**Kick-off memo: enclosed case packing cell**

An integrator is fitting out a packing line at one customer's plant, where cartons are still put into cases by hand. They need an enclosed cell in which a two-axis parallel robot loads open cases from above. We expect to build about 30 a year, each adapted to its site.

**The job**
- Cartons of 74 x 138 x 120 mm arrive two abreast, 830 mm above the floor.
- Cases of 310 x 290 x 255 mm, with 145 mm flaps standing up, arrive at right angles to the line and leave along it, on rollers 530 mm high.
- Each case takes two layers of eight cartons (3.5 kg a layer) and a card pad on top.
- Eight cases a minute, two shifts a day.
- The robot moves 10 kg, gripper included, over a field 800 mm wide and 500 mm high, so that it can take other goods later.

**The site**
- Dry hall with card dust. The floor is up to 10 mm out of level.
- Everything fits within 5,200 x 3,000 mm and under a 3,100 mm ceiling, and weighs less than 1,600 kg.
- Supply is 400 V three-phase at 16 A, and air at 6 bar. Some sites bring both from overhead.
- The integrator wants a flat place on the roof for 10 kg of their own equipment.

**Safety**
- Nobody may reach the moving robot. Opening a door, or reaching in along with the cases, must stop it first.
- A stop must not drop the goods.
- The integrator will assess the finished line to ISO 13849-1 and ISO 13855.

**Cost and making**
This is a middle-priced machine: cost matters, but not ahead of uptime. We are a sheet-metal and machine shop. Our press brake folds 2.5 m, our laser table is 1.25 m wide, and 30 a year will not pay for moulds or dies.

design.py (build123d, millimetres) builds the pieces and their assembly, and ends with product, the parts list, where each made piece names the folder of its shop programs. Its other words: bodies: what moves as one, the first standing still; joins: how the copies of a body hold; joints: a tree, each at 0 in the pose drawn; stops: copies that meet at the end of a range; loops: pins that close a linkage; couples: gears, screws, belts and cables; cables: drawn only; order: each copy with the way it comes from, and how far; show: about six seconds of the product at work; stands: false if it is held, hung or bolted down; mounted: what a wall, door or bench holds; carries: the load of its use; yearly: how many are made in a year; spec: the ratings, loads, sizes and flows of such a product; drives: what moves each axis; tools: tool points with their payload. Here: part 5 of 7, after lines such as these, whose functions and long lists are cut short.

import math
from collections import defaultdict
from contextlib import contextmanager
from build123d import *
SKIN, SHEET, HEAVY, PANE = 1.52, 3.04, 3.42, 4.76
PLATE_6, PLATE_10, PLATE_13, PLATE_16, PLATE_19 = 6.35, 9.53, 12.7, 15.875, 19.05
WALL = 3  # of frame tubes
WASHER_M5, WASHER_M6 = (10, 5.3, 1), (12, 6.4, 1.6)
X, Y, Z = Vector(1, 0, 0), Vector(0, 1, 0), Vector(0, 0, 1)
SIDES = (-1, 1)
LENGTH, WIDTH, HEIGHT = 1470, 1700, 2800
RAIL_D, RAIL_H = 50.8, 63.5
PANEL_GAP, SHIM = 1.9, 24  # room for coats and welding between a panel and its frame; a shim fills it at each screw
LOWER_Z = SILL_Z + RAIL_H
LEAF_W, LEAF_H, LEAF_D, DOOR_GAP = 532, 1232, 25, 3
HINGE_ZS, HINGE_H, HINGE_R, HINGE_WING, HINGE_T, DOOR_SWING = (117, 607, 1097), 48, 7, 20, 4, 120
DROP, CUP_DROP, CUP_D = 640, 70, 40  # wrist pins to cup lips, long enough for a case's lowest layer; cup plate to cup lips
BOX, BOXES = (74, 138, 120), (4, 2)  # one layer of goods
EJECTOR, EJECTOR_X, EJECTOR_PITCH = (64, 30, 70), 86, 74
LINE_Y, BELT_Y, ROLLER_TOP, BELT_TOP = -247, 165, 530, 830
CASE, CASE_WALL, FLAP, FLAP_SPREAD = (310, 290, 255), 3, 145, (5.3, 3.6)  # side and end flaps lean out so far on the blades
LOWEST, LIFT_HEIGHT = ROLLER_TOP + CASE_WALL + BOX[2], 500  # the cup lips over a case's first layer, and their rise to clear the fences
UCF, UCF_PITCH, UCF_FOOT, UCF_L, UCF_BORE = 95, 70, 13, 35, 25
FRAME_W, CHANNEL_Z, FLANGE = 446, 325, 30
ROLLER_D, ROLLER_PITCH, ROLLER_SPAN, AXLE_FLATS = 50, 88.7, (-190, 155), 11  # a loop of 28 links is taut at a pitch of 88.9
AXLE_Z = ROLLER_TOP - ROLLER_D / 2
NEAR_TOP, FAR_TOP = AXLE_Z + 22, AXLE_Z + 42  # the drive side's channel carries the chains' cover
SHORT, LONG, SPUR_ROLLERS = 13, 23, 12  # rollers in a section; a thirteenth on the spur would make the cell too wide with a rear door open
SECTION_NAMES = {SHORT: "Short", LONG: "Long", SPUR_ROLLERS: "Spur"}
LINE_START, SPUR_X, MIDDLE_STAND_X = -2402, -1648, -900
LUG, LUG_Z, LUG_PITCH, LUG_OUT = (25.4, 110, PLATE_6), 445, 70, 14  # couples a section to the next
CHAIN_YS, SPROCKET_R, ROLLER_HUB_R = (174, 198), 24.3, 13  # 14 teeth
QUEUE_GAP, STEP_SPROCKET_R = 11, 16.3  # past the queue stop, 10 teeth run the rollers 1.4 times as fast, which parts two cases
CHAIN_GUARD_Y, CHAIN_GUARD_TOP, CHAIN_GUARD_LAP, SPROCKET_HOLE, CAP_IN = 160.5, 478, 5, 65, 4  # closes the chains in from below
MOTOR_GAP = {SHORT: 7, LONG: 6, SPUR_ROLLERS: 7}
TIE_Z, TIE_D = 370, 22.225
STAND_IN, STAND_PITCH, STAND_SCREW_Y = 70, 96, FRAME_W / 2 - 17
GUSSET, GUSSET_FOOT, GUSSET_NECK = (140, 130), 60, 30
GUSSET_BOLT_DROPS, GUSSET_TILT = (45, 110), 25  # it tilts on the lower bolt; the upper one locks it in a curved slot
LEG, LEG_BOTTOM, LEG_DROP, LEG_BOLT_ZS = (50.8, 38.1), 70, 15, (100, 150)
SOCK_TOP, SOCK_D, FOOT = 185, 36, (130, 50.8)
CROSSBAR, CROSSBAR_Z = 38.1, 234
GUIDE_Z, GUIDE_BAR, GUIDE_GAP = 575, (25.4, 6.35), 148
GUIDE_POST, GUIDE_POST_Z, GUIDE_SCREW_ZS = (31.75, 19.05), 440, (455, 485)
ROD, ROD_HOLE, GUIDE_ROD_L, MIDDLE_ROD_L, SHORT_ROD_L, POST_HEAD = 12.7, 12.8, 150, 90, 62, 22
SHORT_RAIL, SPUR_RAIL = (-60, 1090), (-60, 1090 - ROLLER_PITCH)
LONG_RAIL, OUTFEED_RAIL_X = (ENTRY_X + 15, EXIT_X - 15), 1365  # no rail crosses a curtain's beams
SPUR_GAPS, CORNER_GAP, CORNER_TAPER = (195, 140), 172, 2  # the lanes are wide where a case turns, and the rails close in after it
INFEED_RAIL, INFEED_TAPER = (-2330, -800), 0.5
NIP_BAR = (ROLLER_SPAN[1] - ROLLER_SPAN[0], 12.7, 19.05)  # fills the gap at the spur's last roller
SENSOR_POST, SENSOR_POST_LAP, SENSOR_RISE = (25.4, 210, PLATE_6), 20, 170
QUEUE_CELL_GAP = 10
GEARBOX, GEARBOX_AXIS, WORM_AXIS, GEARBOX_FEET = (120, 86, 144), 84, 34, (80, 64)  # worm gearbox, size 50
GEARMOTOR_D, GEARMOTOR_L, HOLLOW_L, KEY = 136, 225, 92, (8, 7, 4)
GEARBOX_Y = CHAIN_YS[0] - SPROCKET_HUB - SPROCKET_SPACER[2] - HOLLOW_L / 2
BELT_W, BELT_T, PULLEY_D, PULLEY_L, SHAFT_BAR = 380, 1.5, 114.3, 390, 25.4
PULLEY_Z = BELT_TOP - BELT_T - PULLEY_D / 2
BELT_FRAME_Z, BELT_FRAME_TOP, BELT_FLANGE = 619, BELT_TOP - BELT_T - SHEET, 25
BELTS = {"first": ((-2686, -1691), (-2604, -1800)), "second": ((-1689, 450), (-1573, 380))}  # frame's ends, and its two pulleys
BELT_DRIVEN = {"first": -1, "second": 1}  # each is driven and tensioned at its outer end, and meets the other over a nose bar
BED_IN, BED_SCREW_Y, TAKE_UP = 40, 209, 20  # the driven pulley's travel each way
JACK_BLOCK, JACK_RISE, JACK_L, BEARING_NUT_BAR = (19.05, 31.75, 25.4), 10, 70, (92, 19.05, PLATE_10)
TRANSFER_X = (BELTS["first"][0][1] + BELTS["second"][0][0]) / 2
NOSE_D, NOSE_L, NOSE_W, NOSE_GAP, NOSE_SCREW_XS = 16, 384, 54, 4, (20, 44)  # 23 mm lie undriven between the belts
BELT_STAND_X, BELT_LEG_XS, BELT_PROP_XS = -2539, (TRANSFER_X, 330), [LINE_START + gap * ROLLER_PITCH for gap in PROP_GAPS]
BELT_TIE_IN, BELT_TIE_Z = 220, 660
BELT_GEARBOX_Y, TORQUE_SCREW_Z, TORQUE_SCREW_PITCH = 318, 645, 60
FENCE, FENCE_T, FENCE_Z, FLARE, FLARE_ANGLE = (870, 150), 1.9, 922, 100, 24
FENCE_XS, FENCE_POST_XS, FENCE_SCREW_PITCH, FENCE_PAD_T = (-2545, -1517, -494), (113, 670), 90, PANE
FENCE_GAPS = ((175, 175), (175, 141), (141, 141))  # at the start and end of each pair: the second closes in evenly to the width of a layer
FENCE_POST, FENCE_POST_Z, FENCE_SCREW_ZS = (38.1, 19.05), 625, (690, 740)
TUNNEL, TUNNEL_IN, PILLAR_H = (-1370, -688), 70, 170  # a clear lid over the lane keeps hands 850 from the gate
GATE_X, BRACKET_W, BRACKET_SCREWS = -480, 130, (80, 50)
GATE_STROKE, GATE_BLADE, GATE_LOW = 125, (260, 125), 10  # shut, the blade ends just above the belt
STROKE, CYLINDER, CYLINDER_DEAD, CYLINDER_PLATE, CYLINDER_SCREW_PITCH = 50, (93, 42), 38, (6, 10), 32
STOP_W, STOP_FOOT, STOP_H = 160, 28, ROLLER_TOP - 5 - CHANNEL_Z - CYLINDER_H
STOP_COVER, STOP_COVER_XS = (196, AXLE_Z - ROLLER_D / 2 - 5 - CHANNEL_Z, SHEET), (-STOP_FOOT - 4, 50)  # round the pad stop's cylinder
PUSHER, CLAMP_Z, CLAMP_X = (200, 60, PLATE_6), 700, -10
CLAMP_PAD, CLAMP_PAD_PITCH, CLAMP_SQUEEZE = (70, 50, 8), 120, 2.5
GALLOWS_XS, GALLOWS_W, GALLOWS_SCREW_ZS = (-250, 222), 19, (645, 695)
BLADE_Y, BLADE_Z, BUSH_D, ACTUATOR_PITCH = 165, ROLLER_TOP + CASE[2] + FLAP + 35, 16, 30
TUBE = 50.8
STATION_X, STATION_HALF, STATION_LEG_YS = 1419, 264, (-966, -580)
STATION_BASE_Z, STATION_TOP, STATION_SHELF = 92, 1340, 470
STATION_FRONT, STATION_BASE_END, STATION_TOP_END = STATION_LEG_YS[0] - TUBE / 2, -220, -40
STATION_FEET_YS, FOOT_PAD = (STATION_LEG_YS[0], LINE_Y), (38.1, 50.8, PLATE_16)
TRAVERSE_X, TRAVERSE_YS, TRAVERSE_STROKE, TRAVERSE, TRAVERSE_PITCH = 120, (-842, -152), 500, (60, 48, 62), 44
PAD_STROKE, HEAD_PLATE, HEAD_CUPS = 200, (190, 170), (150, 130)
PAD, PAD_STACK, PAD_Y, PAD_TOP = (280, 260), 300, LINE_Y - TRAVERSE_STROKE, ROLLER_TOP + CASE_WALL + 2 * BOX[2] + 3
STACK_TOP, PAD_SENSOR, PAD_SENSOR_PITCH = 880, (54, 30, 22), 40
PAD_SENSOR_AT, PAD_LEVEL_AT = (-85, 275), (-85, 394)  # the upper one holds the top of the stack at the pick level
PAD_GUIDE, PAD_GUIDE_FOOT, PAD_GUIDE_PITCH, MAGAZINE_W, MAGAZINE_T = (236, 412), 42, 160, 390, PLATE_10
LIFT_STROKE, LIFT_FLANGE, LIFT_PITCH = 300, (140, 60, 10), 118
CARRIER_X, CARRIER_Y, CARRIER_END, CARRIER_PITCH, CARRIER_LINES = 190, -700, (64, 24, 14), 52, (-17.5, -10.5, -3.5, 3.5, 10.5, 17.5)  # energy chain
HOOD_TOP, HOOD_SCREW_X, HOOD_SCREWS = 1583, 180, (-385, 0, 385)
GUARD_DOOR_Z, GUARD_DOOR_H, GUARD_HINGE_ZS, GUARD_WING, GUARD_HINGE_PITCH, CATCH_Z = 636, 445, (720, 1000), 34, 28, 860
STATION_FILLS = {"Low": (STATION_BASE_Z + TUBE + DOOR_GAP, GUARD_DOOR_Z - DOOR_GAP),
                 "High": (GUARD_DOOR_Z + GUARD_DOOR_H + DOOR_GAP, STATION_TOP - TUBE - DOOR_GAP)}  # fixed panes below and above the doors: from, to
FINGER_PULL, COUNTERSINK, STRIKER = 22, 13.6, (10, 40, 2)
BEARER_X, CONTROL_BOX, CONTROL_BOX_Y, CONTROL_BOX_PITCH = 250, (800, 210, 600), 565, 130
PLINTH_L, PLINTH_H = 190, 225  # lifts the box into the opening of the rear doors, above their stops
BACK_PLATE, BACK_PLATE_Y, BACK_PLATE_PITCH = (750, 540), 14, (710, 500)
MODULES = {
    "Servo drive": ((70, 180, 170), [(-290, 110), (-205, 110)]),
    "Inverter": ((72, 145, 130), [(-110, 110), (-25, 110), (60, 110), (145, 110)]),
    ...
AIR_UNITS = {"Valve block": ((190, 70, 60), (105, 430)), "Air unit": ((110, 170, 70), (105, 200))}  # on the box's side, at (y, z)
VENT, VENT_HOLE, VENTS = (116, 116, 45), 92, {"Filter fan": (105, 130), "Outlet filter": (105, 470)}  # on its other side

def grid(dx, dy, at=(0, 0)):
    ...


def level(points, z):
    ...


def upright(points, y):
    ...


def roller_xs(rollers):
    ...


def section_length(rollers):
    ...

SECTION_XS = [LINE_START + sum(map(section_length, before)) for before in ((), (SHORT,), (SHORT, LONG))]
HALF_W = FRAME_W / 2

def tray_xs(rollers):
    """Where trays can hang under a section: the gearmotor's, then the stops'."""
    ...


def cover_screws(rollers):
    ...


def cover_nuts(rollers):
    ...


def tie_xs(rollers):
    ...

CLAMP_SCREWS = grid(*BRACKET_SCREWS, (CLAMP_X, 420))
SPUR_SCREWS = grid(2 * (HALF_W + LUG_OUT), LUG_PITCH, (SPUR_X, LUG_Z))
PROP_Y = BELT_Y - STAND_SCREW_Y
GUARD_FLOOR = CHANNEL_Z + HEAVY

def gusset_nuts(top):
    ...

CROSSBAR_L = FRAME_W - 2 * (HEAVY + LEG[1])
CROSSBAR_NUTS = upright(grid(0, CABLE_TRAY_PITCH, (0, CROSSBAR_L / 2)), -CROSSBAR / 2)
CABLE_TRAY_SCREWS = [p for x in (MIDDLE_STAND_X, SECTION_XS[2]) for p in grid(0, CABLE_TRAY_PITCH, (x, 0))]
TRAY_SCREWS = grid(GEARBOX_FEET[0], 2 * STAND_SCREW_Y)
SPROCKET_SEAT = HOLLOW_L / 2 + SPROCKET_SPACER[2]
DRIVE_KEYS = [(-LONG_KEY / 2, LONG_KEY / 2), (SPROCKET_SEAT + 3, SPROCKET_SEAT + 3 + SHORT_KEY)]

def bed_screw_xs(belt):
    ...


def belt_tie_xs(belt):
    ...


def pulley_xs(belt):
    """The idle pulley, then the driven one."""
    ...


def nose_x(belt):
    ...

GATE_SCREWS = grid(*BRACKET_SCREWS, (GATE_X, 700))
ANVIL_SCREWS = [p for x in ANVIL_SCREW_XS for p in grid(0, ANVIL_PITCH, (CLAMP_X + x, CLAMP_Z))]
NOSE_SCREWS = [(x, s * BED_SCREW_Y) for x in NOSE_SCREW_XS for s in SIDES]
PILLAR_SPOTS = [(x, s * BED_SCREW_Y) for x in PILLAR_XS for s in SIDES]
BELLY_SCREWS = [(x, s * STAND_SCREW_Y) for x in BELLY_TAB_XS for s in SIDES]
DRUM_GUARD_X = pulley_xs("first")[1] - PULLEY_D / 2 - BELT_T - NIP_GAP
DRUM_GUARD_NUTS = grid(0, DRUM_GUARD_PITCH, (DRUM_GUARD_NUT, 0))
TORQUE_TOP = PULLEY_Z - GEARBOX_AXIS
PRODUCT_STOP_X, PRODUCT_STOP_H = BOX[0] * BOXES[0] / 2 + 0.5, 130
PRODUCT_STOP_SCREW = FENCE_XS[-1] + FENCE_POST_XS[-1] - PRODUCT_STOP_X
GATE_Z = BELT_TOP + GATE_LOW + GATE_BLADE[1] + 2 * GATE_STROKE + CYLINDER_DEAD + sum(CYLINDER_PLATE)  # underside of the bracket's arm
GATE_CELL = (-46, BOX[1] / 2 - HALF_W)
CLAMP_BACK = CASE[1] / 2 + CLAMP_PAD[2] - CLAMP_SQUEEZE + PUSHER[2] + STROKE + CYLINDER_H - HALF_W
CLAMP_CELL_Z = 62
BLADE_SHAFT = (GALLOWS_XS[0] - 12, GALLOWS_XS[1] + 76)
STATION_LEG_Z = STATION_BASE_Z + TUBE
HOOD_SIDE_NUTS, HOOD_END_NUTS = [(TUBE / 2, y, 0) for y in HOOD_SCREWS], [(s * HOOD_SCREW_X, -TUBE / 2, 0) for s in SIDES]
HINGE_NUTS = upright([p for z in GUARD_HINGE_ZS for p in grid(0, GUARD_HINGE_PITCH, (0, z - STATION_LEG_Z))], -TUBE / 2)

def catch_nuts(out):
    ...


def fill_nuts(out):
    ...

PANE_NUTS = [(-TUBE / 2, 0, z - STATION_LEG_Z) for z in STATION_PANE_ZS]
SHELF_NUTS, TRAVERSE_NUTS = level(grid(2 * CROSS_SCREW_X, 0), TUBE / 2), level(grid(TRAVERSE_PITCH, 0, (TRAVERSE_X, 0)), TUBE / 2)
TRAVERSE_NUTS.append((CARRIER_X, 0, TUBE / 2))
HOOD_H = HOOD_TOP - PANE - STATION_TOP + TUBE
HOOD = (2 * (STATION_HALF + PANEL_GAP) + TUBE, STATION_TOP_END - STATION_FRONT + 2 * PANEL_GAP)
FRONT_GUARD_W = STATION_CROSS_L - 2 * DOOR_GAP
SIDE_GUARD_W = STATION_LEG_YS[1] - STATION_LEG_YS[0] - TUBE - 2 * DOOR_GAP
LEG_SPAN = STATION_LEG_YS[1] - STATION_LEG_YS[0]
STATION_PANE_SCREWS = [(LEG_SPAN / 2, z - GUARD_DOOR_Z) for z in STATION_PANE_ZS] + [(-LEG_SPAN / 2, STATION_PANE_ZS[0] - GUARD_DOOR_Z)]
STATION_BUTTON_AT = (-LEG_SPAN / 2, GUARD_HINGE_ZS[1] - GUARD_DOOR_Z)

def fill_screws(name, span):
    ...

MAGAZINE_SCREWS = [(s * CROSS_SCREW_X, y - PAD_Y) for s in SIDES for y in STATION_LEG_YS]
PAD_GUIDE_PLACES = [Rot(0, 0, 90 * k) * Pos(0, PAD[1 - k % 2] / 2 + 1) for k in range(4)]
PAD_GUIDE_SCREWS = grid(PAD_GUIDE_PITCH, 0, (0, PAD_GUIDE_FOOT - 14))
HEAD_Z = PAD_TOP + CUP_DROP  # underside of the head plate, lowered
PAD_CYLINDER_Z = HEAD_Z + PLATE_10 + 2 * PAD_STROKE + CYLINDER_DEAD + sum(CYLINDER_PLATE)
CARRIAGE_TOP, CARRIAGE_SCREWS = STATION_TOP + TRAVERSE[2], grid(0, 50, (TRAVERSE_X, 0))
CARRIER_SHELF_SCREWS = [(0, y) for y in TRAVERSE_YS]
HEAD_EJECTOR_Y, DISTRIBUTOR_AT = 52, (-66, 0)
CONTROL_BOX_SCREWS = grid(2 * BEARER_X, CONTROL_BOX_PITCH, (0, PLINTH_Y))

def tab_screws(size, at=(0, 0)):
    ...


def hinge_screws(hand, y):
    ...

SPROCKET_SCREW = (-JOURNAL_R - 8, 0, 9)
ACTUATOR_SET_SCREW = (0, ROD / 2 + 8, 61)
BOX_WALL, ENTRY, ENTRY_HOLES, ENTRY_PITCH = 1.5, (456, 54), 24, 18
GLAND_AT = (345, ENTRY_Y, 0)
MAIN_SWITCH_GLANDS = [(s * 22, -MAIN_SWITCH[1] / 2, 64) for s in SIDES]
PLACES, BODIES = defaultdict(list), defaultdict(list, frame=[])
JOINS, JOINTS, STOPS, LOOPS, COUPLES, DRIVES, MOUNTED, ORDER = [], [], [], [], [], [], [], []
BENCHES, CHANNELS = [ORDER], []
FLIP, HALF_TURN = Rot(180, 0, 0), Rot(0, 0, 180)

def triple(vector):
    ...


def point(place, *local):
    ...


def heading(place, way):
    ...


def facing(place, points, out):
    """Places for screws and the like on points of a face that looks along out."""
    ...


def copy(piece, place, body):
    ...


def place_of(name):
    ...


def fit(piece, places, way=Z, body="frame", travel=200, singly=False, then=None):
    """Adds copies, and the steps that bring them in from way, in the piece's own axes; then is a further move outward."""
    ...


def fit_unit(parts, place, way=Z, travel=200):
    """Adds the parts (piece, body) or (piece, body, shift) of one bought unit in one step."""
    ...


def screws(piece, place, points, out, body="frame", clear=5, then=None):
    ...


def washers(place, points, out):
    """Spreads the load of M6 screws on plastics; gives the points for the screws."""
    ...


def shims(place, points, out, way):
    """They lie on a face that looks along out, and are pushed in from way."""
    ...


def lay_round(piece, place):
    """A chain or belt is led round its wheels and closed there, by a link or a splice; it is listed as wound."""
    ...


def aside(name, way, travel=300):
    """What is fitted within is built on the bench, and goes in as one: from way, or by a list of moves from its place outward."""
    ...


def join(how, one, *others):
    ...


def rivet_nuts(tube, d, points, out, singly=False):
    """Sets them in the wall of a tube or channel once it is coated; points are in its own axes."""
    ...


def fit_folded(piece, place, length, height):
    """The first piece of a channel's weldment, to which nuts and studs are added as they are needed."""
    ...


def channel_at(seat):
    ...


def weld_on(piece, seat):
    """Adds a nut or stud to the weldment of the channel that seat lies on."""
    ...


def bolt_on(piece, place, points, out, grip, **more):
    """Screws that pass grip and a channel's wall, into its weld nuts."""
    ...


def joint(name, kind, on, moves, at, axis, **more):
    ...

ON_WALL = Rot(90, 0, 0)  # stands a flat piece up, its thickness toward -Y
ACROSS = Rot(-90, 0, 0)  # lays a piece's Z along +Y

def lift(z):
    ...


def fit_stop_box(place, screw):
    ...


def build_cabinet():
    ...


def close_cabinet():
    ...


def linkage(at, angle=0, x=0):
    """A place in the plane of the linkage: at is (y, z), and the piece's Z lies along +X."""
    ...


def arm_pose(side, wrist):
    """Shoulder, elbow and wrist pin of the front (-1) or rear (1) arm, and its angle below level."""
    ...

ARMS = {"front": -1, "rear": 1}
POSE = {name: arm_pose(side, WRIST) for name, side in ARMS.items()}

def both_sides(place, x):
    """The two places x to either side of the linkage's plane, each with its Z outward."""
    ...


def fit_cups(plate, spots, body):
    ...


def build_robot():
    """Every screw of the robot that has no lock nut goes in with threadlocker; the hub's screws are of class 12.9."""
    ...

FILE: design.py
# ---------------------------------------------------------------- conveyors
# Each conveyor has its own axes: X with the flow, Y from its middle toward the drive side.
SECTIONS = [Pos(x, LINE_Y) for x in SECTION_XS]
SPUR = Pos(SPUR_X, LINE_Y - HALF_W) * Rot(0, 0, -90)  # it runs backward, so that its chains lie on the inside of the turn
BELT = Pos(0, BELT_Y)
CYLINDERS, POST_CELLS, UNDER_FLANGE = {}, [], Pos(0, STAND_SCREW_Y) * FLIP


def outward(place, side):
    """The axes of one side of a conveyor, turned so that +Y points away from its middle."""
    return place * Rot(0, 0, 90 - 90 * side)


def fit_cylinder(name, place, out, kind="Cylinder", stroke=STROKE, newtons=290, on="frame", way=Z, speed=300, travel=60):
    """A guided cylinder that stands extended by out; gives the place of its plate's face."""
    parts = fit_unit([(kind, on), (kind + " slide", name, 0, 0, out)], place, way, travel)
    CYLINDERS[name] = parts[0]
    joint(name, "slide", on, name, place.position, heading(place, Z), range=[round(-out, 2), round(stroke - out, 2)])
    DRIVES.append({"joint": name, "by": parts, "rated": newtons, "peak": newtons, "speed": speed})
    return place * lift(stroke + CYLINDER_DEAD + sum(CYLINDER_PLATE) + out)


def lock_rod():
    """The cylinder that was fitted last has a rod lock, which a spring closes when its air is vented."""
    DRIVES[-1]["brake"] = True


def fit_photocell(place, wall, piece="Photocell", plate=None):
    """Screwed through a wall from the side that place's Z looks to, and locked; in a thick plate, with threadlocker too."""
    cell = fit(piece, place * lift(-wall), travel=30)
    nut = fit("Sensor nut", place, travel=60)
    if plate:
        join("glue", cell, plate, nut)


def fit_sensor_post(place, side, z):
    """A photocell that looks across a conveyor at that height."""
    seat = outward(place, side) * Plane((0, HALF_W, z - SENSOR_RISE), -X, Y).location
    weld_on("Sensor post", seat)
    fit_photocell(seat * Pos(0, SENSOR_RISE, SENSOR_POST[2]), SENSOR_POST[2], plate=f"Sensor post-{len(PLACES['Sensor post'])}")
    POST_CELLS.append(f"Photocell-{len(PLACES['Photocell'])}")


def fit_gearmotor(name, place, way, hertz=50, hand=1):
    """Above 50 Hz the inverter trades torque for speed; hand -1 lays the motor toward +X."""
    housing = copy("Gearmotor", outward(place, hand), "frame")
    output = copy("Gearmotor output", place * lift(GEARBOX_AXIS) * ACROSS, name)
    BENCHES[-1].append({"put": [housing, output], "from": heading(place, way), "travel": 150})
    joint(name, "hinge", "frame", name, point(place, 0, 0, GEARBOX_AXIS), heading(place, Y))
    DRIVES.append({"joint": name, "by": [housing, output], "rated": round(39 * 50 / hertz), "peak": round(70 * (50 / hertz) ** 2), "speed": round(420 * hertz / 50)})


def build_roller_drive(name, tray):
    motor = tray * Pos(0, GEARBOX_Y, PLATE_6)
    fit_gearmotor(name, motor, Z, 75)
    screws("Bolt M8x20", motor, level(grid(*GEARBOX_FEET), -PLATE_6), -Z)
    shaft = motor * lift(GEARBOX_AXIS) * ACROSS
    with aside(f"{name} shaft", heading(shaft, -Z), 160):
        fit("Sprocket shaft", shaft, Z, name)
        fit("Long key", shaft * lift(sum(DRIVE_KEYS[0]) / 2), X, name, 20)
    fit("Sprocket spacer", shaft * lift(HOLLOW_L / 2), Z, name, 60)
    fit("Short key", shaft * lift(sum(DRIVE_KEYS[1]) / 2), X, name, 20)
    hub = shaft * lift(SPROCKET_SEAT)
    sprocket = fit("Sprocket", hub, Z, name, 40)
    screws("Set screw M6x8", hub, [SPROCKET_SCREW], -X, name)
    return sprocket


def build_stop(name, seat, out, blade="Stop blade", kind="Cylinder", stroke=STROKE):
    """A blade that faces the flow, on a cylinder that stands on a plate's face, seat."""
    place = seat * Rot(0, 0, 90)
    face = fit_cylinder(name, place, out, kind, stroke)
    screws("Bolt M8x20", place, level(grid(CYLINDER_SCREW_PITCH, 0), -PLATE_6), -Z)
    fit(blade, face * Rot(0, 0, -90) * Pos(-STOP_FOOT), Z, name)
    screws("Cap screw M6x12", face, level(grid(CYLINDER_SCREW_PITCH, 0), PANE), Z, name)


def fit_channel(place, rollers, side, ends, caps=(), driven=False):
    """A side channel, with a lug welded to its start (0), its end (1) or both; the far one has the chain guard, and caps at open ends."""
    piece, length = f"{SECTION_NAMES[rollers]} {'far' if side > 0 else 'near'} channel", section_length(rollers)
    with aside(f"{piece} {len(PLACES[piece]) + 1}".lower(), heading(place, side * Y), 200):
        channel = fit_folded(piece, place * Pos(0, side * HALF_W, CHANNEL_Z), length, (FAR_TOP if side > 0 else NEAR_TOP) - CHANNEL_Z)
        faces = [Plane((end * length, side * (HALF_W + LUG[0] / 2), LUG_Z), side * Y, (1 - 2 * end) * X) for end in ends]
        join("weld", channel, *fit("Lug", [place * face.location for face in faces], X))
        for x in (x for x in BELT_PROP_XS if side > 0 and place is not SPUR and 0 < x - place.position.X < length):
            fit("Belt prop", Pos(x, PROP_Y, FAR_TOP))
            screws("Button screw M8x16", Pos(), [(x, PROP_Y, FAR_TOP - HEAVY)], -Z)
        if side > 0:
            guard = "Long" if rollers == LONG else "Spur" if driven else "Short"
            join("weld", channel, fit(f"{guard} chain guard", place * lift(GUARD_FLOOR), -Y, travel=80))
            for end in caps:
                cap = place * Pos(CAP_IN + end * (length - SKIN - 2 * CAP_IN), 0, GUARD_FLOOR) * Plane.YZ.location
                join("weld", channel, fit("Chain cap", cap, (2 * end - 1) * Z, travel=30))


def couple_sections(place):
    for y, z in grid(2 * (HALF_W + LUG_OUT), LUG_PITCH, (0, LUG_Z)):
        screws("Bolt M8x25", place, [(LUG[2], y, z)], X)
        fit("Nut M8", facing(place, [(-LUG[2], y, z)], -X), travel=20)


def build_section(place, rollers, ends, caps, motor=None, stops=()):
    """Gives its rollers' copies and, with a motor, the sprocket's."""
    shells, sprocket = [], None
    fit_channel(place, rollers, -1, ends)
    fit("Cross tie", [place * Pos(x, HEAVY - HALF_W, TIE_Z) * ACROSS for x in tie_xs(rollers)])
    for k, x in enumerate(roller_xs(rollers)):
        body, at = f"roller {len(PLACES['Roller']) + len(PLACES['Step roller']) + 1}", place * Pos(x, 0, AXLE_Z)
        piece = "Step roller" if (rollers, k) == (LONG, QUEUE_GAP) else "Roller"
        shells.append(fit_unit([(piece + " axle", "frame"), (piece, body)], at * ACROSS, travel=40)[1])
        joint(body, "hinge", "frame", body, at.position, heading(place, Y))
    fit_channel(place, rollers, 1, ends, caps, bool(motor))
    for s in SIDES:
        screws("Button screw M8x16", place, [(x, s * HALF_W, TIE_Z) for x in tie_xs(rollers)], s * Y)
    for name, x in [pair for pair in zip((motor, *stops), tray_xs(rollers)) if pair[0]]:
        tray = place * Pos(x, 0, CHANNEL_Z - PLATE_6)
        with aside(f"tray {len(PLACES['Tray']) + 1}", (Vector(heading(place, -Y)) * 25, -300 * Z)):
            plate, seat = fit("Tray", tray), tray * lift(PLATE_6)
            if name == motor:
                sprocket = build_roller_drive(motor, tray)
            else:
                if name == "pad stop":  # it stands outside the cabinet
                    back = seat * Plane((STOP_COVER_XS[0], 0, STOP_COVER[1] / 2), Y, -X).location
                    join("weld", fit("Stop cover", seat), plate, fit("Stop cover back", back))
                build_stop(name, seat, STROKE)
        bolt_on("Bolt M8x20", tray, level(TRAY_SCREWS, 0), -Z, PLATE_6)
    return shells, sprocket


def chain_up(place, shells, sprocket, motor, driven):
    """A loop joins each roller to the next; the loop before roller number driven also goes round the motor's sprocket."""
    def body(shell):
        return next(name for name, members in BODIES.items() if shell in members)

    def loop(piece, k):
        middle = sum((place.inverse() * place_of(shell)).position.X for shell in shells[k - 1:k + 1]) / 2
        return lay_round(piece, place * Pos(middle, CHAIN_YS[(k - driven) % 2], AXLE_Z) * ON_WALL)

    main = loop("Drive chain", driven)
    for shell in shells[driven - 1:driven + 1]:
        COUPLES.append({"follows": body(shell), "drive": motor, "between": [shell, sprocket], "belt": main})
    for k in [*range(driven + 1, len(shells)), *range(driven - 1, 0, -1)]:
        follower, driver = (shells[k], shells[k - 1]) if k > driven else (shells[k - 1], shells[k])
        piece = "Step loop" if follower.startswith("Step") else "Chain loop"
        COUPLES.append({"follows": body(follower), "drive": body(driver), "between": [follower, driver], "belt": loop(piece, k)})


def cover_chains(place, rollers):
    rivet_nuts(channel_at(place * Pos(ROLLER_PITCH, HALF_W, AXLE_Z))[0], 6, cover_nuts(rollers), Z, singly=True)
    fit(f"{SECTION_NAMES[rollers]} chain cover", place * lift(FAR_TOP), travel=100)
    screws("Button screw M6x12", place, level(cover_screws(rollers), FAR_TOP + SKIN), Z)


def build_stand(place, top, sides=SIDES):
    faces = [outward(place, -s) * Pos(0, -HALF_W) for s in sides]
    with aside(f"stand {len(PLACES['Gusset']) + 1}", -Z if len(faces) > 1 else (250 * Y, 100 * X), 20):
        legs = [fit("Stand leg" if top == CHANNEL_Z else "Tall leg", face * Pos(0, HEAVY, LEG_BOTTOM)) for face in faces]
        if len(legs) > 1:
            join("weld", fit("Crossbar", place * Pos(0, -CROSSBAR_L / 2, CROSSBAR_Z) * ACROSS, X), *legs)
        for face, leg in zip(faces, legs):
            rivet_nuts(leg, 8, gusset_nuts(top), -Y)
            fit("Gusset", face * lift(top))
            screws("Bolt M8x16", face, [(0, 0, top - drop) for drop in GUSSET_BOLT_DROPS], -Y)
        for face in faces:
            fit("Nut bar", face * Pos(0, HEAVY + WALL, sum(LEG_BOLT_ZS) / 2) * ACROSS, Y, travel=120)
            with aside(f"foot {len(PLACES['Foot plate']) + 1}", -Z, 130):
                MOUNTED.append(fit("Foot plate", face * Pos(0, SOCK_D / 2)))
                join("weld", MOUNTED[-1], fit("Leg slide", face * lift(PLATE_6)))
            screws("Bolt M8x16", face, [(0, 0, z) for z in LEG_BOLT_ZS], -Y)
    for face in faces:
        bolt_on("Cap screw M8x16", face, level(grid(STAND_PITCH, 0, (0, HALF_W - STAND_SCREW_Y)), top - HEAVY), -Z, HEAVY, clear=GUSSET[1])


def fit_post(piece, face, section, bottom, screw_zs, rod_z):
    """Slides a post onto its rod, screws it to the channel, and clamps the rod."""
    fit(piece, face * lift(bottom), Y, travel=130)
    bolt_on("Cap screw M8x30", face, [(0, section[1], z) for z in screw_zs], Y, section[1], clear=15)
    screws("Set screw M8x16", face, [(0, section[1] / 2, rod_z + ROD / 2 + 16)], Z)


def rod_seat(spot, face, z):
    """Where a rod that runs along spot's Y at that height butts on the XZ plane of face, which may stand askew."""
    local, way = face.inverse() * spot * lift(z), heading(face.inverse() * spot, Y)
    return spot * Pos(0, (abs(way[0]) * ROD / 2 - local.position.Y) / way[1], z) * ACROSS


def build_case_rail(piece, place, posts, way=Z, rod_piece="Guide rod"):
    """posts: (section, side, gap between its rollers), and then the turn of that leg of a bent rail."""
    spots = [outward(section * Pos(gap * ROLLER_PITCH), side) for section, side, gap, *_ in posts]
    backs = [place * Rot(0, 0, sum(post[3:])) * Pos(0, GUIDE_BAR[1]) for post in posts]
    with aside(f"rail {len(PLACES['Guide post']) + 1}", way, 65):
        rail_copy = fit(piece, place * lift(GUIDE_Z))
        join("weld", rail_copy, *fit(rod_piece, [rod_seat(spot, back, GUIDE_Z) for spot, back in zip(spots, backs)]))
    for spot in spots:
        fit_post("Guide post", spot * Pos(0, HALF_W), GUIDE_POST, GUIDE_POST_Z, GUIDE_SCREW_ZS, GUIDE_Z)


def build_roller_lines():
    infeed, middle, outfeed = SECTIONS
    with aside("middle section", (-15 * Y, -2200 * X)):
        shells, sprocket = build_section(middle, LONG, (0, 1), (), "line drive", ("case stop", "queue stop"))
    with aside("infeed section", Z):
        shells = build_section(infeed, SHORT, (1,), (0,))[0] + shells
    with aside("outfeed section", Z):
        shells += build_section(outfeed, SHORT, (0, 1), (1,), stops=["pad stop"])[0]
    chain_up(infeed, shells, sprocket, "line drive", SHORT + MOTOR_GAP[LONG])
    for place in (middle, outfeed):
        couple_sections(place)
    weld_on("Nip bar", Pos(SPUR_X + sum(ROLLER_SPAN) / 2, LINE_Y - HALF_W, NEAR_TOP - NIP_BAR[1] / 2) * ON_WALL)
    with aside("spur", -Y):
        shells, sprocket = build_section(SPUR, SPUR_ROLLERS, (0,), (0, 1), "spur drive")
    bolt_on("Bolt M8x20", Pos(0, LINE_Y), upright(SPUR_SCREWS, -HALF_W - LUG[2]), -Y, LUG[2])
    chain_up(SPUR, shells, sprocket, "spur drive", MOTOR_GAP[SPUR_ROLLERS])
    for place, rollers in ((infeed, SHORT), (middle, LONG), (outfeed, SHORT), (SPUR, SPUR_ROLLERS)):
        cover_chains(place, rollers)
    for place in (middle, SPUR):
        weld_on("Earth stud", place * Pos(8.5 * ROLLER_PITCH, 0, CHANNEL_Z) * UNDER_FLANGE)
    last = Pos(SHORT * ROLLER_PITCH - STAND_IN)
    for place in (infeed * Pos(STAND_IN), Pos(MIDDLE_STAND_X, LINE_Y), outfeed, outfeed * last, SPUR * Pos(SPUR_ROLLERS * ROLLER_PITCH - STAND_IN)):
        build_stand(place, CHANNEL_Z)
    for crossbar in ("Crossbar-2", "Crossbar-3"):
        rivet_nuts(crossbar, 6, CROSSBAR_NUTS, -Y)
    tray = Pos(0, LINE_Y, CROSSBAR_Z + CROSSBAR / 2)
    fit("Cable tray", tray, X, travel=3300)
    screws("Button screw M6x12", tray, level(CABLE_TRAY_SCREWS, SKIN), Z)
    for s in SIDES:
        place = outward(Pos(sum(LONG_RAIL) / 2, LINE_Y), s) * Pos(0, GUIDE_GAP)
        build_case_rail("Long rail", place, [(middle, s, 9), (middle, s, 19)], (65 * Z, -90 * s * Y, -1500 * X))
        build_case_rail("Short rail", outward(Pos(OUTFEED_RAIL_X, LINE_Y), s) * Pos(0, GUIDE_GAP), [(outfeed, s, 2), (outfeed, s, 11)])
    place = Pos(INFEED_RAIL[1], LINE_Y + GUIDE_GAP - 1) * Rot(0, 0, -INFEED_TAPER) * Pos((INFEED_RAIL[0] - INFEED_RAIL[1]) / 2)
    build_case_rail("Infeed rail", place, [(infeed, 1, 2), (infeed, 1, 6), (middle, 1, 4)])
    place = outward(SPUR * Pos(sum(SPUR_RAIL) / 2), -1) * Pos(0, SPUR_GAPS[0])
    build_case_rail("Spur rail", place, [(SPUR, -1, 2), (SPUR, -1, 10)], rod_piece="Middle rod")
    place = Pos(SPUR_X + SPUR_GAPS[1], LINE_Y - CORNER_GAP)
    build_case_rail("Corner rail", place, [(SPUR, 1, 2, -90), (SPUR, 1, 10, -90), (middle, -1, 4, 180 + CORNER_TAPER)])
    for section, side, gap in ((SPUR, 1, 1), (middle, -1, QUEUE_CELL_GAP)):
        fit_sensor_post(section * Pos(gap * ROLLER_PITCH), side, ROLLER_TOP + 100)


def build_pulley(body, place, shaft_piece):
    with aside(body, Y, 40):
        shaft = fit(shaft_piece, place, Z, body)
        shell = fit("Pulley shell", place * lift(-PULLEY_L / 2), Z, body, 700)
        for disc in fit("Pulley disc", both_sides(place, PULLEY_L / 2 - PLATE_6 - 4), Z, body):
            join("weld", disc, shaft, shell)
    return shaft, shell


def fit_jack(face, inward):
    """A screw that pushes the bearing on face outward, to tension and track the belt."""
    back = UCF / 2 + TAKE_UP + JACK_BLOCK[0]
    weld_on("Jack block", face * Pos(inward * (back - JACK_BLOCK[0] / 2)))
    nut, head = facing(face, [(inward * x, 0, JACK_RISE) for x in (back, UCF / 2 + JACK_L)], inward * X)
    with aside(f"jack {len(PLACES['Jack block'])}", heading(head, Z), 45):
        fit("Bolt M10x70", head)
        fit("Nut M10", nut, -Z, travel=60)


def build_belt(belt):
    (start, end), (tail, head) = BELTS[belt]
    name, bodies = belt.capitalize(), (f"{belt} tail", f"{belt} belt drive")
    axes = [BELT * Pos(x, 0, PULLEY_Z) * ACROSS for x in pulley_xs(belt)]
    size = (end - start, BELT_FRAME_TOP - BELT_FRAME_Z)
    with aside(f"{belt} near frame", Z):
        fit_folded(f"{name} near frame", BELT * Pos(start, -HALF_W, BELT_FRAME_Z), *size)
    fit("Cross tie", [BELT * Pos(x, HEAVY - HALF_W, BELT_TIE_Z) * ACROSS for x in belt_tie_xs(belt)])
    pulleys = [build_pulley(*args) for args in zip(bodies, axes, ("Tail shaft", "Head shaft"))]
    with aside(f"{belt} far frame", Y, 200):
        fit_folded(f"{name} far frame", BELT * Pos(start, HALF_W, BELT_FRAME_Z), *size)
    weld_on("Earth stud", BELT * Pos(head - 4 * PULLEY_D, 0, BELT_FRAME_Z) * UNDER_FLANGE)
    for s in SIDES:
        screws("Button screw M8x16", BELT, [(x, s * HALF_W, BELT_TIE_Z) for x in belt_tie_xs(belt)], s * Y)
    for body, axis, (shaft, _) in zip(bodies, axes, pulleys):
        for face in both_sides(axis, HALF_W):
            join("clamp", fit_unit([("Flange bearing", "frame"), ("Bearing insert", body)], face)[1], shaft)
            fit("Bearing nut bar", [face * Pos(x, y, -HEAVY) * FLIP for x, y in grid(0, UCF_PITCH)], travel=12)
            screws("Bolt M10x30", face, level(grid(UCF_PITCH, UCF_PITCH), UCF_FOOT), Z)
    for face in both_sides(axes[1], HALF_W):
        fit_jack(face, -BELT_DRIVEN[belt])
    fit(f"{name} bed", BELT * Pos((tail + head) / 2, 0, BELT_FRAME_TOP))
    bolt_on("Button screw M6x12", BELT, [(x, s * BED_SCREW_Y, BELT_FRAME_TOP + SHEET) for x in bed_screw_xs(belt) for s in SIDES], Z, SHEET)
    nose = outward(BELT * Pos(nose_x(belt), 0, BELT_TOP - BELT_T - NOSE_D / 2), BELT_DRIVEN[belt])
    _, nose_roller = fit_unit([("Nose bar", "frame"), ("Nose roller", f"{belt} nose")], nose)
    bolt_on("Button screw M6x12", nose, level(NOSE_SCREWS, NOSE_D / 2), Z, SHEET)
    band_copy = lay_round(f"{name} belt", BELT * Pos(tail, 0, PULLEY_Z) * ON_WALL)
    belly = outward(BELT * Pos(TRANSFER_X, 0, BELT_FRAME_Z - SKIN), BELT_DRIVEN[belt])
    fit("Belly pan", belly, -Z, travel=40)
    bolt_on("Button screw M6x12", belly, level(BELLY_SCREWS, 0), -Z, SKIN)
    fit("Long key", axes[1] * lift(BELT_GEARBOX_Y), X, bodies[1], 20)
    for body, place, wheel in ((bodies[0], axes[0], pulleys[0][1]), (f"{belt} nose", nose, nose_roller)):
        joint(body, "hinge", "frame", body, place.position, Y)
        COUPLES.append({"follows": body, "drive": bodies[1], "between": [wheel, pulleys[1][1]], "belt": band_copy})


def fit_belt_drive(belt):
    driven = pulley_xs(belt)[1]
    motor, bracket = BELT * Pos(driven, BELT_GEARBOX_Y, TORQUE_TOP), BELT * Pos(driven, HALF_W, TORQUE_TOP)
    fit_gearmotor(f"{belt} belt drive", motor, Y, hand=BELT_DRIVEN[belt])
    fit("Torque bracket", bracket, Y)
    screws("Bolt M8x20", motor, level(grid(*GEARBOX_FEET), -PANE), -Z)
    bolt_on("Bolt M8x16", bracket, upright(grid(TORQUE_SCREW_PITCH, 0, (0, TORQUE_SCREW_Z - TORQUE_TOP)), PANE), Y, PANE)

def build_fence(x, gaps, side):
    """On the cases' side the rods end at their posts."""
    taper = math.degrees(math.asin((gaps[1] - gaps[0]) / FENCE[0]))
    fence = BELT * Pos(x, side * gaps[0], FENCE_Z) * Rot(90 - 90 * side, 0, 0) * Rot(0, 0, taper)
    spots = [outward(BELT * Pos(x + dx), side) for dx in FENCE_POST_XS]
    with aside(f"fence {len(PLACES['Fence']) + len(PLACES['Last fence']) + 1}", Z, 200):
        sheet = fit("Last fence" if x == FENCE_XS[-1] else "Fence", fence, -Y)
        for dx, spot in zip(FENCE_POST_XS, spots):
            seat = rod_seat(spot, fence * Pos(0, FENCE_T + FENCE_PAD_T), FENCE_Z)
            short = abs(seat.position.Y - BELT_Y) + SHORT_ROD_L > HALF_W + FENCE_POST[1] / 2
            studs = [] if x + dx > PRODUCT_STOP_X else grid(0, FENCE_SCREW_PITCH, (dx, 0))  # the product stop's screws hold the last pads
            join("crimp", sheet, *fit("Clinch stud M6", facing(fence, upright(studs, 0), -Y), travel=20))
            with aside(f"fence pad {len(PLACES['Fence pad']) + 1}", heading(fence, Y), 30):
                pad = fit("Fence pad", fence * Pos(dx, FENCE_T) * ACROSS)
                join("weld", pad, fit("Guide rod" if side > 0 else "Short rod" if short else "Middle rod", seat))
            fit("Lock nut M6", facing(fence, upright(studs, FENCE_T + FENCE_PAD_T), Y), travel=15)
    for spot in spots:
        fit_post("Fence post", spot * Pos(0, HALF_W), FENCE_POST, FENCE_POST_Z, FENCE_SCREW_ZS, FENCE_Z)


def build_fences():
    stop = Pos(PRODUCT_STOP_X, BELT_Y, FENCE_Z)
    for x, gaps in zip(FENCE_XS, FENCE_GAPS):
        for side in SIDES:
            build_fence(x, gaps, side)
    with aside("product stop", Z):
        fit("Product stop", stop)
        fit_photocell(stop * Pos(SHEET, BOX[1] / 2) * Rot(0, 90, 0), SHEET)
    for s in SIDES:
        half, spots = FENCE_GAPS[-1][1], grid(0, FENCE_SCREW_PITCH, (PRODUCT_STOP_SCREW, 0))
        screws("Button screw M6x20", stop, upright(spots, s * (half - SHEET)), -s * Y)
        fit("Lock nut M6", facing(stop, upright(spots, s * (half + FENCE_T + FENCE_PAD_T)), s * Y), travel=15, singly=True, then=triple(60 * X))


def fit_drum_guard():
    place = BELT * Pos(DRUM_GUARD_X, 0, BELT_FRAME_Z)
    with aside("drum guard", -X, 100):
        join("weld", fit("Drum guard", place), *fit("Weld nut M6", facing(place, level(DRUM_GUARD_NUTS, SKIN), Z), travel=15))
    screws("Button screw M6x12", place, level(DRUM_GUARD_NUTS, -SKIN), -Z)


def build_belts():
    """The first belt meters. The second runs 1.5 times as fast and parts the rows at the nose bars, after the
    fourth the first belt stops. That batch alone waits at the gate until the pick place is clear, and the gate shuts on empty belt behind it."""
    for belt, travel in (("second", 2300), ("first", 300)):
        with aside(f"{belt} belt", (15 * Z, -travel * X)):
            build_belt(belt)
    screws("Button screw M8x16", Pos(), [(x, PROP_Y, BELT_FRAME_Z + HEAVY) for x in BELT_PROP_XS], Z, then=60 * Y)
    fit_drum_guard()
    fit_sensor_post(BELT * Pos(TRANSFER_X + 45), 1, BELT_TOP + BOX[2] / 2)
    fit("Case anvil", BELT * Pos(CLAMP_X, -HALF_W, CLAMP_Z), -Y, travel=30)
    bolt_on("Button screw M6x12", BELT, upright(ANVIL_SCREWS, -HALF_W - SHEET), -Y, SHEET)
    build_stand(BELT * Pos(BELT_STAND_X), BELT_FRAME_Z)
    for x in BELT_LEG_XS:
        build_stand(BELT * Pos(x), BELT_FRAME_Z, [1])
    build_fences()
    for belt in BELTS:
        fit_belt_drive(belt)
    bracket = BELT * Pos(GATE_X, HALF_W, GATE_Z)
    with aside("gate", Z, 350):
        fit("Gate bracket", bracket)
        build_stop("gate", bracket * Pos(0, -HALF_W) * FLIP, 0, "Gate blade", "Gate cylinder", GATE_STROKE)
        lock_rod()
        fit_photocell(bracket * Pos(*GATE_CELL, PLATE_6), PLATE_6 + 10)
        fit("Sensor nut", bracket * Pos(*GATE_CELL) * FLIP, travel=20)
    bolt_on("Bolt M8x20", BELT, upright(GATE_SCREWS, HALF_W + PLATE_6), Y, PLATE_6)
    bolt_on("Pillar M6x170", BELT, level(PILLAR_SPOTS, BELT_FRAME_TOP + SHEET), Z, SHEET)
    lid = BELT * lift(BELT_FRAME_TOP + SHEET + PILLAR_H)
    fit("Tunnel lid", lid)
    screws("Button screw M6x16", lid, washers(lid, level(PILLAR_SPOTS, PANE), Z), Z)


def build_case_clamp():
    """At the end of its stroke the foam pads are squeezed by a third, and press the case against the anvil."""
    name, bracket, spots = "case clamp", Pos(CLAMP_X, LINE_Y - HALF_W, CLAMP_Z), grid(CYLINDER_SCREW_PITCH, 0)
    place = bracket * Pos(0, -CLAMP_BACK) * ACROSS
    with aside(name, -Y, 100):
        fit("Clamp bracket", bracket)
        face = fit_cylinder(name, place, STROKE)
        screws("Bolt M8x20", place, level(spots, -PLATE_6), -Z)
        pusher = fit("Pusher", face, Z, name, 20)
        screws("Flat screw M6x16", face, level(spots, PUSHER[2]), Z, name)
        join("glue", pusher, *fit("Clamp pad", facing(face, level(grid(CLAMP_PAD_PITCH, 0), PUSHER[2]), Z), Z, name, 20))
        fit_photocell(bracket * Pos(0, -CLAMP_BACK - PLATE_6, CLAMP_CELL_Z) * ON_WALL, PLATE_6, plate="Clamp bracket-1")
    bolt_on("Bolt M8x20", Pos(0, LINE_Y), upright(CLAMP_SCREWS, -HALF_W - PLATE_6), -Y, PLATE_6)


def build_flap_blades():
    plates = [linkage((LINE_Y, BLADE_Z), 0, x - PLATE_13 / 2) for x in GALLOWS_XS]
    names = {-1: "front blades", 1: "rear blades"}
    axes = {s: linkage((LINE_Y + s * BLADE_Y, BLADE_Z)) for s in SIDES}
    with aside("flap blades", Z, 450):
        shafts = {}
        for s, body in names.items():
            shafts[s] = fit("Blade shaft", axes[s] * lift(BLADE_SHAFT[0]), Z, body)
            hang = Pos(0, LINE_Y + s * BLADE_Y, BLADE_Z) * Rot(0, 0, 90 - 90 * s) * Rot(-FLAP_SPREAD[0], 0, 0)
            join("weld", shafts[s], *[fit(piece, hang, -Y, body) for piece in ("Flap blade", "Left flap blade")])
        for end, x, plate in zip(SIDES, GALLOWS_XS, plates):
            with aside(f"gallows {end + 2}", end * X, 120):
                gallows = fit("Gallows", plate)
                join("press", gallows, *fit("Bush", [axis * lift(x - end * PLATE_13 / 2) * Rot(90 + 90 * end, 0, 0) for axis in axes.values()], travel=20))
        for s, body in names.items():
            face = axes[s] * lift(GALLOWS_XS[1] + PLATE_13 / 2)
            parts = fit_unit([("Rotary actuator", "frame"), ("Rotary output", body)], face, travel=90)
            screws("Button screw M5x20", face, level(grid(ACTUATOR_PITCH, 0), -PLATE_13), -Z)
            screws("Set screw M6x8", face, [ACTUATOR_SET_SCREW], Y, body)
            joint(body, "hinge", "frame", body, axes[s].position, -s * X, range=[0, 90], after=RAISED)
            DRIVES.append({"joint": body, "by": parts, "rated": 3, "peak": 3, "speed": 180})
    screws("Cap screw M6x16", Pos(0, BELT_Y - HALF_W + HEAVY), [(x, 0, z) for x in GALLOWS_XS for z in GALLOWS_SCREW_ZS], Y)


def reach(y, lips):
    """Shoulder angles, from the pose as drawn, that bring the cup lips to y and that height."""
    return {f"{name} shoulder": round(arm_pose(side, (y, lips + DROP))[3] - POSE[name][3], 2) for name, side in ARMS.items()}


CARRY_Z = LOWEST + LIFT_HEIGHT
RAISED = reach(LINE_Y, CARRY_Z)


def set_cases():
    loading = Pos(0, LINE_Y, ROLLER_TOP)
    fit("Spread case", loading, travel=100)
    waiting = Pos(-1622, -358, ROLLER_TOP) * Rot(0, 0, 45)
    fit("Open case", waiting, body="waiting case", travel=600)
    joint("waiting case", "slide", "frame", "waiting case", waiting.position, Z, range=[0, 100], loose=True)


def set_filled_case():
    filled = Pos(STATION_X, LINE_Y, ROLLER_TOP)
    fit("Open case", filled)
    for k in range(2):
        fit("Layer of boxes", filled * lift(CASE_WALL + k * BOX[2]), travel=500)
    fit("Pad", Pos(STATION_X, LINE_Y, PAD_TOP - 3), travel=100)


# ---------------------------------------------------------------- pad station
STATION = Pos(STATION_X)


def weld_station_frame():
    front, rear = STATION_LEG_YS
    top_z, legs, tops, open_ends = STATION_TOP - TUBE / 2, {}, [], []
    for s in SIDES:
        x = s * STATION_HALF
        base = fit("Station base", STATION * Pos(x, STATION_FRONT, STATION_BASE_Z + TUBE / 2))
        join("weld", base, *fit("Foot pad", [STATION * Pos(x, y, STATION_BASE_Z - FOOT_PAD[2]) for y in STATION_FEET_YS], -Z))
        legs[s, front] = fit("Catch leg" if s > 0 else "Pane leg", STATION * Pos(x, front, STATION_LEG_Z))
        legs[s, rear] = fit("Station leg", STATION * Pos(x, rear, STATION_LEG_Z) * Rot(0, 0, 90 * s))
        tops.append(fit("Station top", STATION * Pos(x, (STATION_FRONT + STATION_TOP_END) / 2, top_z) * Rot(0, 0, 90 - 90 * s)))
        for rail_copy, end, z in ((base, STATION_BASE_END, STATION_BASE_Z + TUBE / 2), (tops[-1], STATION_TOP_END, top_z)):
            join("weld", rail_copy, legs[s, front], legs[s, rear])
            open_ends += [(rail_copy, (x, STATION_FRONT, z), -Y), (rail_copy, (x, end, z), Y)]
    ends = [fit("Station cross", STATION * Pos(0, y, top_z) * Rot(0, 0, turn)) for y, turn in ((front, 0), (STATION_TOP_END - TUBE / 2, 180))]
    bearers = [fit("Station cross", STATION * Pos(0, y, top_z)) for y in TRAVERSE_YS]
    shelves = [fit("Station cross", STATION * Pos(0, y, STATION_SHELF - TUBE / 2), -Y) for y in STATION_LEG_YS]
    for cross in ends + bearers:
        join("weld", cross, *tops)
    for cross, y in zip(shelves, STATION_LEG_YS):
        join("weld", cross, legs[-1, y], legs[1, y])
    join("weld", shelves[1], fit("Earth stud", STATION * Pos(0, rear, STATION_SHELF - TUBE) * FLIP, travel=50))
    for tubes, d, points, out in ((tops, 6, HOOD_SIDE_NUTS, X), (ends, 6, HOOD_END_NUTS, -Y), (bearers, 6, TRAVERSE_NUTS, Z), (shelves, 6, SHELF_NUTS, Z),
                                  ([legs[-1, front], legs[1, rear]], 5, HINGE_NUTS, -Y), ([legs[-1, front]], 5, PANE_NUTS, -X),
                                  ([legs[-1, rear]], 5, HINGE_NUTS[:1] + HINGE_NUTS[2:], -Y),
                                  *(([legs[1, front]], 5, catch_nuts(out), out) for out in (-X, Y)),
                                  (legs.values(), 5, fill_nuts(-Y), -Y), ([legs[-1, front]], 5, fill_nuts(-X), -X), ([legs[1, front]], 5, fill_nuts(X), X)):
        for tube in tubes:
            rivet_nuts(tube, d, points, out)
    for tube, at, out in open_ends:
        join("press", tube, fit("Tube cap", STATION * Plane(at, X, out).location, travel=30))
    for x, y in ((s * STATION_HALF, y) for s in SIDES for y in STATION_FEET_YS):
        with aside(f"station foot {len(PLACES['Levelling foot']) + 1}", -Z, 60):
            MOUNTED.append(fit("Levelling foot", STATION * Pos(x, y)))
            fit("Thin nut M16", STATION * Pos(x, y, STATION_BASE_Z - FOOT_PAD[2]) * FLIP, -Z, travel=60)


def build_magazine():
    base, body = STATION * Pos(0, PAD_Y, STATION_SHELF), "pad table"
    with aside("magazine", (360 * Z, -500 * Y)):
        fit("Magazine base", base)
        out = STACK_TOP - PAD_STACK - PLATE_6 - STATION_SHELF - sum(CYLINDER_PLATE)
        foot = base * lift(-LIFT_STROKE - CYLINDER_DEAD)
        face = fit_cylinder(body, foot, out, "Pad lift", LIFT_STROKE, 500, way=-Z, speed=20, travel=150)
        JOINTS[-1]["holds_by"] = DRIVES[-1]["by"]  # its lead screw locks itself
        screws("Cap screw M6x16", base, level(grid(LIFT_PITCH, 0), -LIFT_FLANGE[2]), -Z)
        table = fit("Pad table", face, Z, body)
        screws("Flat screw M6x16", face, level(grid(CYLINDER_SCREW_PITCH, 0), PLATE_6), Z, body)
        for place in PAD_GUIDE_PLACES:
            fit("Pad guide", base * lift(MAGAZINE_T) * place, Y)
            screws("Button screw M6x12", base * place, level(PAD_GUIDE_SCREWS, MAGAZINE_T + SHEET), Z)
        for k, (x, z) in ((3, PAD_SENSOR_AT), (0, PAD_SENSOR_AT), (1, PAD_LEVEL_AT)):  # the stack runs low; a case is at the pad stop; the pick level
            sensor = base * PAD_GUIDE_PLACES[k] * Pos(x, SHEET, MAGAZINE_T + z) * ACROSS
            fit("Pad sensor", sensor, travel=30)
            screws("Cap screw M3x25", sensor, level(grid(PAD_SENSOR_PITCH, 0), PAD_SENSOR[2]), Z)
        join("rests", fit("Pad stack", face * lift(PLATE_6), Z, body, 350), table)
    screws("Button screw M6x20", base, level(MAGAZINE_SCREWS, MAGAZINE_T), Z)


def build_pad_head():
    middle = STATION * Pos(TRAVERSE_X, sum(TRAVERSE_YS) / 2, STATION_TOP)
    parts = fit_unit([("Traverse", "frame"), ("Traverse carriage", "pad traverse", 0, TRAVERSE_STROKE / 2, 0)], middle)
    screws("Cap screw M6x20", middle, level(grid(TRAVERSE_PITCH, TRAVERSE_YS[1] - TRAVERSE_YS[0]), 8), Z)
    joint("pad traverse", "slide", "frame", "pad traverse", middle.position, Y, range=[-TRAVERSE_STROKE, 0], after={"pad head": -PAD_STROKE})
    DRIVES.append({"joint": "pad traverse", "by": parts, "rated": 290, "peak": 290, "speed": 600})
    top = STATION * Pos(0, LINE_Y, PAD_CYLINDER_Z)
    plate = STATION * Pos(0, LINE_Y, HEAD_Z)
    with aside("pad head", (180 * Z, -200 * Y, 600 * Z)):
        fit("Head bracket", top, Z, "pad traverse")
        face = fit_cylinder("pad head", top * FLIP * HALF_TURN, PAD_STROKE, "Head cylinder", PAD_STROKE, on="pad traverse", speed=400)
        lock_rod()
        screws("Bolt M8x16", top, level(grid(CYLINDER_SCREW_PITCH, 0), PANE), Z, "pad traverse")
        fit("Head plate", plate, -Z, "pad head")
        screws("Cap screw M6x16", face, level(grid(CYLINDER_SCREW_PITCH, 0), PLATE_10), Z, "pad head")
        fit_cups(plate, grid(*HEAD_CUPS), "pad head")
        screws("Distributor", plate, [(*DISTRIBUTOR_AT, PLATE_10)], Z, "pad head")
        fit("Ejector", plate * Pos(0, HEAD_EJECTOR_Y, PLATE_10), Y, "pad head")
        screws("Button screw M5x12", plate, level(grid(EJECTOR_PITCH, 0, (0, HEAD_EJECTOR_Y)), PLATE_10 + 4), Z, "pad head")
    screws("Cap screw M6x12", top, level(CARRIAGE_SCREWS, CARRIAGE_TOP + PANE - PAD_CYLINDER_Z), Z, "pad traverse")
    shelf = STATION * Pos(CARRIER_X, 0, STATION_TOP)
    fit("Carrier shelf", shelf, travel=20, then=triple(150 * X))
    screws("Button screw M6x16", shelf, level(CARRIER_SHELF_SCREWS, PANE), Z)
    for body, y, z in (("frame", CARRIER_Y, PANE), ("pad traverse", LINE_Y, TRAVERSE[2] + PANE)):
        fit("Carrier end", shelf * Pos(0, y, z), Z, body, 30)
        screws("Button screw M5x20", shelf * Pos(0, y, z), level(grid(CARRIER_PITCH, 0), CARRIER_END[2]), Z, body)


def hang_guard_door(name, piece, wall, width, hand):
    """wall: X along the door from its middle, Y inward from the legs' outer faces."""
    axis = wall * Pos(hand * (width + DOOR_GAP) / 2, -HINGE_R)
    hinges = [axis * lift(z) * Rot(0, 90 + 90 * hand, 0) for z in GUARD_HINGE_ZS]
    with aside(name, heading(wall, -Y)):
        door = fit(piece, wall * Pos(0, PANE, GUARD_DOOR_Z) * ON_WALL, Z, name)
        striker = fit("Striker", wall * Pos(-hand * (width / 2 - STRIKER[0] / 2 - 1), PANE, CATCH_Z) * ACROSS, Z, name)
        join("glue", door, striker)
        for hinge in hinges:
            parts = fit_unit([("Guard hinge pin half", "frame"), ("Guard hinge eye half", name)], hinge, -Y)
            screws("Button screw M5x16", hinge, hinge_screws(1, HINGE_R - HINGE_T), -Y, name)
            for piece, y in (("Washer M5", HINGE_R + PANE), ("Lock nut M5", HINGE_R + PANE + WASHER_M5[2])):
                fit(piece, facing(hinge, hinge_screws(1, y), Y), Z, name, 15)
    for hinge in hinges:
        screws("Button screw M5x16", hinge, hinge_screws(-1, HINGE_R - HINGE_T), -Y)
    catch = wall * Plane((-hand * (width / 2 + DOOR_GAP), TUBE / 2, CATCH_Z), -hand * Z, hand * X).location
    STOPS.append({"joint": name, "at": 0, "between": [striker, fit("Door catch", catch, travel=30)]})
    screws("Button screw M5x25", catch, level(grid(GUARD_HINGE_PITCH, 0), 14), Z)
    # A hand swings it; shut, it is held by the magnet of its catch
    joint(name, "hinge", "frame", name, axis.position, hand * Z, range=[0, DOOR_SWING], holds_by="hand")
    STOPS.append({"joint": name, "at": DOOR_SWING, "between": parts[::-1]})


def build_hood():
    middle = STATION * Pos(0, (STATION_FRONT + STATION_TOP_END) / 2, STATION_TOP - TUBE)
    walls = [middle * Rot(0, 0, 90 * k) * Pos(0, -HOOD[1 - k % 2] / 2) * ON_WALL for k in range(4)]
    with aside("hood", Z):
        lid = fit("Hood lid", middle * Pos(0, -HOOD[1] / 2 - PANE, HOOD_H))
        join("glue", lid, *[fit("Hood side" if k % 2 else "Hood end", wall) for k, wall in enumerate(walls)])
    for k, wall in enumerate(walls):
        spots = [(x, TUBE / 2, PANE) for x in (HOOD_SCREWS if k % 2 else (-HOOD_SCREW_X, HOOD_SCREW_X))]
        shims(wall, [(x, y, -PANEL_GAP) for x, y, _ in spots], Z, -Y)
        screws("Button screw M6x20", wall, washers(wall, spots, Z), Z)


def build_station():
    set_filled_case()
    with aside("pad station", -Y, 1000):
        weld_station_frame()
        build_magazine()
        hang_guard_door("front guard door", "Front guard door", STATION * Pos(0, STATION_FRONT), FRONT_GUARD_W, -1)
        side = STATION * Pos(STATION_HALF + TUBE / 2, sum(STATION_LEG_YS) / 2) * Rot(0, 0, 90)
        hang_guard_door("side guard door", "Side guard door", side, SIDE_GUARD_W, 1)
        pane_place = STATION * Plane((-STATION_HALF - TUBE / 2, sum(STATION_LEG_YS) / 2, GUARD_DOOR_Z), -Y, -X).location
        fit("Station pane", pane_place)
        fit("Washer M5", facing(pane_place, level(STATION_PANE_SCREWS, PANE), Z), travel=10, singly=True)
        screws("Button screw M5x16", pane_place, level(STATION_PANE_SCREWS, PANE + WASHER_M5[2]), Z)
        fit_stop_box(pane_place * Pos(*STATION_BUTTON_AT, PANE), "Button screw M5x20")
    build_pad_head()
    build_hood()
    # These panes come last, as the hood's shims are pushed in from below
    across, middle = STATION_HALF + TUBE / 2, sum(STATION_LEG_YS) / 2
    for face, x, y, along, out, span in (("front", 0, STATION_FRONT, X, -Y, 2 * STATION_HALF), ("side", -across, middle, -Y, -X, LEG_SPAN),
                                         ("side", across, middle, Y, X, LEG_SPAN)):
        for name, (low, _) in STATION_FILLS.items():
            place, spots = STATION * Plane((x, y, low), along, out).location, fill_screws(name, span)
            fit(f"{name} {face} pane", place)
            fit("Washer M5", facing(place, level(spots, PANE), Z), travel=10, singly=True)
            screws("Button screw M5x16", place, level(spots, PANE + WASHER_M5[2]), Z)


# ---------------------------------------------------------------- controls
BOX_FLOOR = LOWER_Z + PLINTH_H
CONTROLS = Pos(0, CONTROL_BOX_Y, BOX_FLOOR)
MAINS_PLUG, AIR_COUPLING = (RAIL_D - LENGTH / 2 - MAIN_SWITCH_GLANDS[0][2], WIDTH / 2 + 120, 32), (-CONTROL_BOX[0] / 2 - 45, WIDTH / 2 + 120, 13)
PANEL = CONTROLS * Pos(0, BACK_PLATE_Y, CONTROL_BOX[2] / 2) * Plane((0, 0, 0), -X, Y).location


def build_controls():
    fit_unit([("Control box", "frame"), *[("Cable entry", "frame", 0, 0, z) for z in (-8, CONTROL_BOX[2])]], CONTROLS, Z, 20)
    bolt_on("Button screw M6x12", CONTROLS, level(CONTROL_BOX_SCREWS, BOX_WALL), Z, BOX_WALL)
    screws("Cable gland", CONTROLS, [GLAND_AT], -Z)
    with aside("back plate", Y, 400):
        fit("Back plate", PANEL)
        for piece, (size, spots) in MODULES.items():
            fit(piece, [PANEL * Pos(*at, PLATE_6) for at in spots])
            screws("Button screw M5x10", PANEL, [p for at in spots for p in level(tab_screws(size, at), PLATE_6 + 3)], Z)
    screws("Button screw M6x16", PANEL, level(grid(*BACK_PLATE_PITCH), PLATE_6), Z)
    fit("Control box lid", CONTROLS, Y)
    for piece, (size, at) in AIR_UNITS.items():
        place = CONTROLS * Plane((-CONTROL_BOX[0] / 2, *at), -Y, -X).location
        fit(piece, place, travel=40)
        screws("Button screw M5x10", place, level(tab_screws(size), 3), Z)
    for piece, at in VENTS.items():
        place = CONTROLS * Plane((CONTROL_BOX[0] / 2, *at), Y, X).location
        fit(piece, place, travel=40)
        screws("Button screw M5x10", place, level(tab_screws(VENT), 3), Z)
    fit("Mains plug", Pos(*MAINS_PLUG) * ACROSS)
    fit("Air coupling", Pos(*AIR_COUPLING) * ACROSS)


# Each weldment is coated after its last weld, before rivet nuts, bearings and screws go in
build_cabinet()
build_roller_lines()
build_belts()
build_station()
set_cases()
build_case_clamp()
build_flap_blades()
build_robot()
build_controls()
close_cabinet()


# ================================================================ cables and hoses
# The fixed runs lie in the cable tray, or are tied to rails, posts and channels; the ties are left out
CABLES = []
POWER, SIGNAL, SAFETY, EARTH, AIR = "black rubber", "grey rubber", "yellow rubber", "#96c81e rubber", "#5a8cc8 plastic"
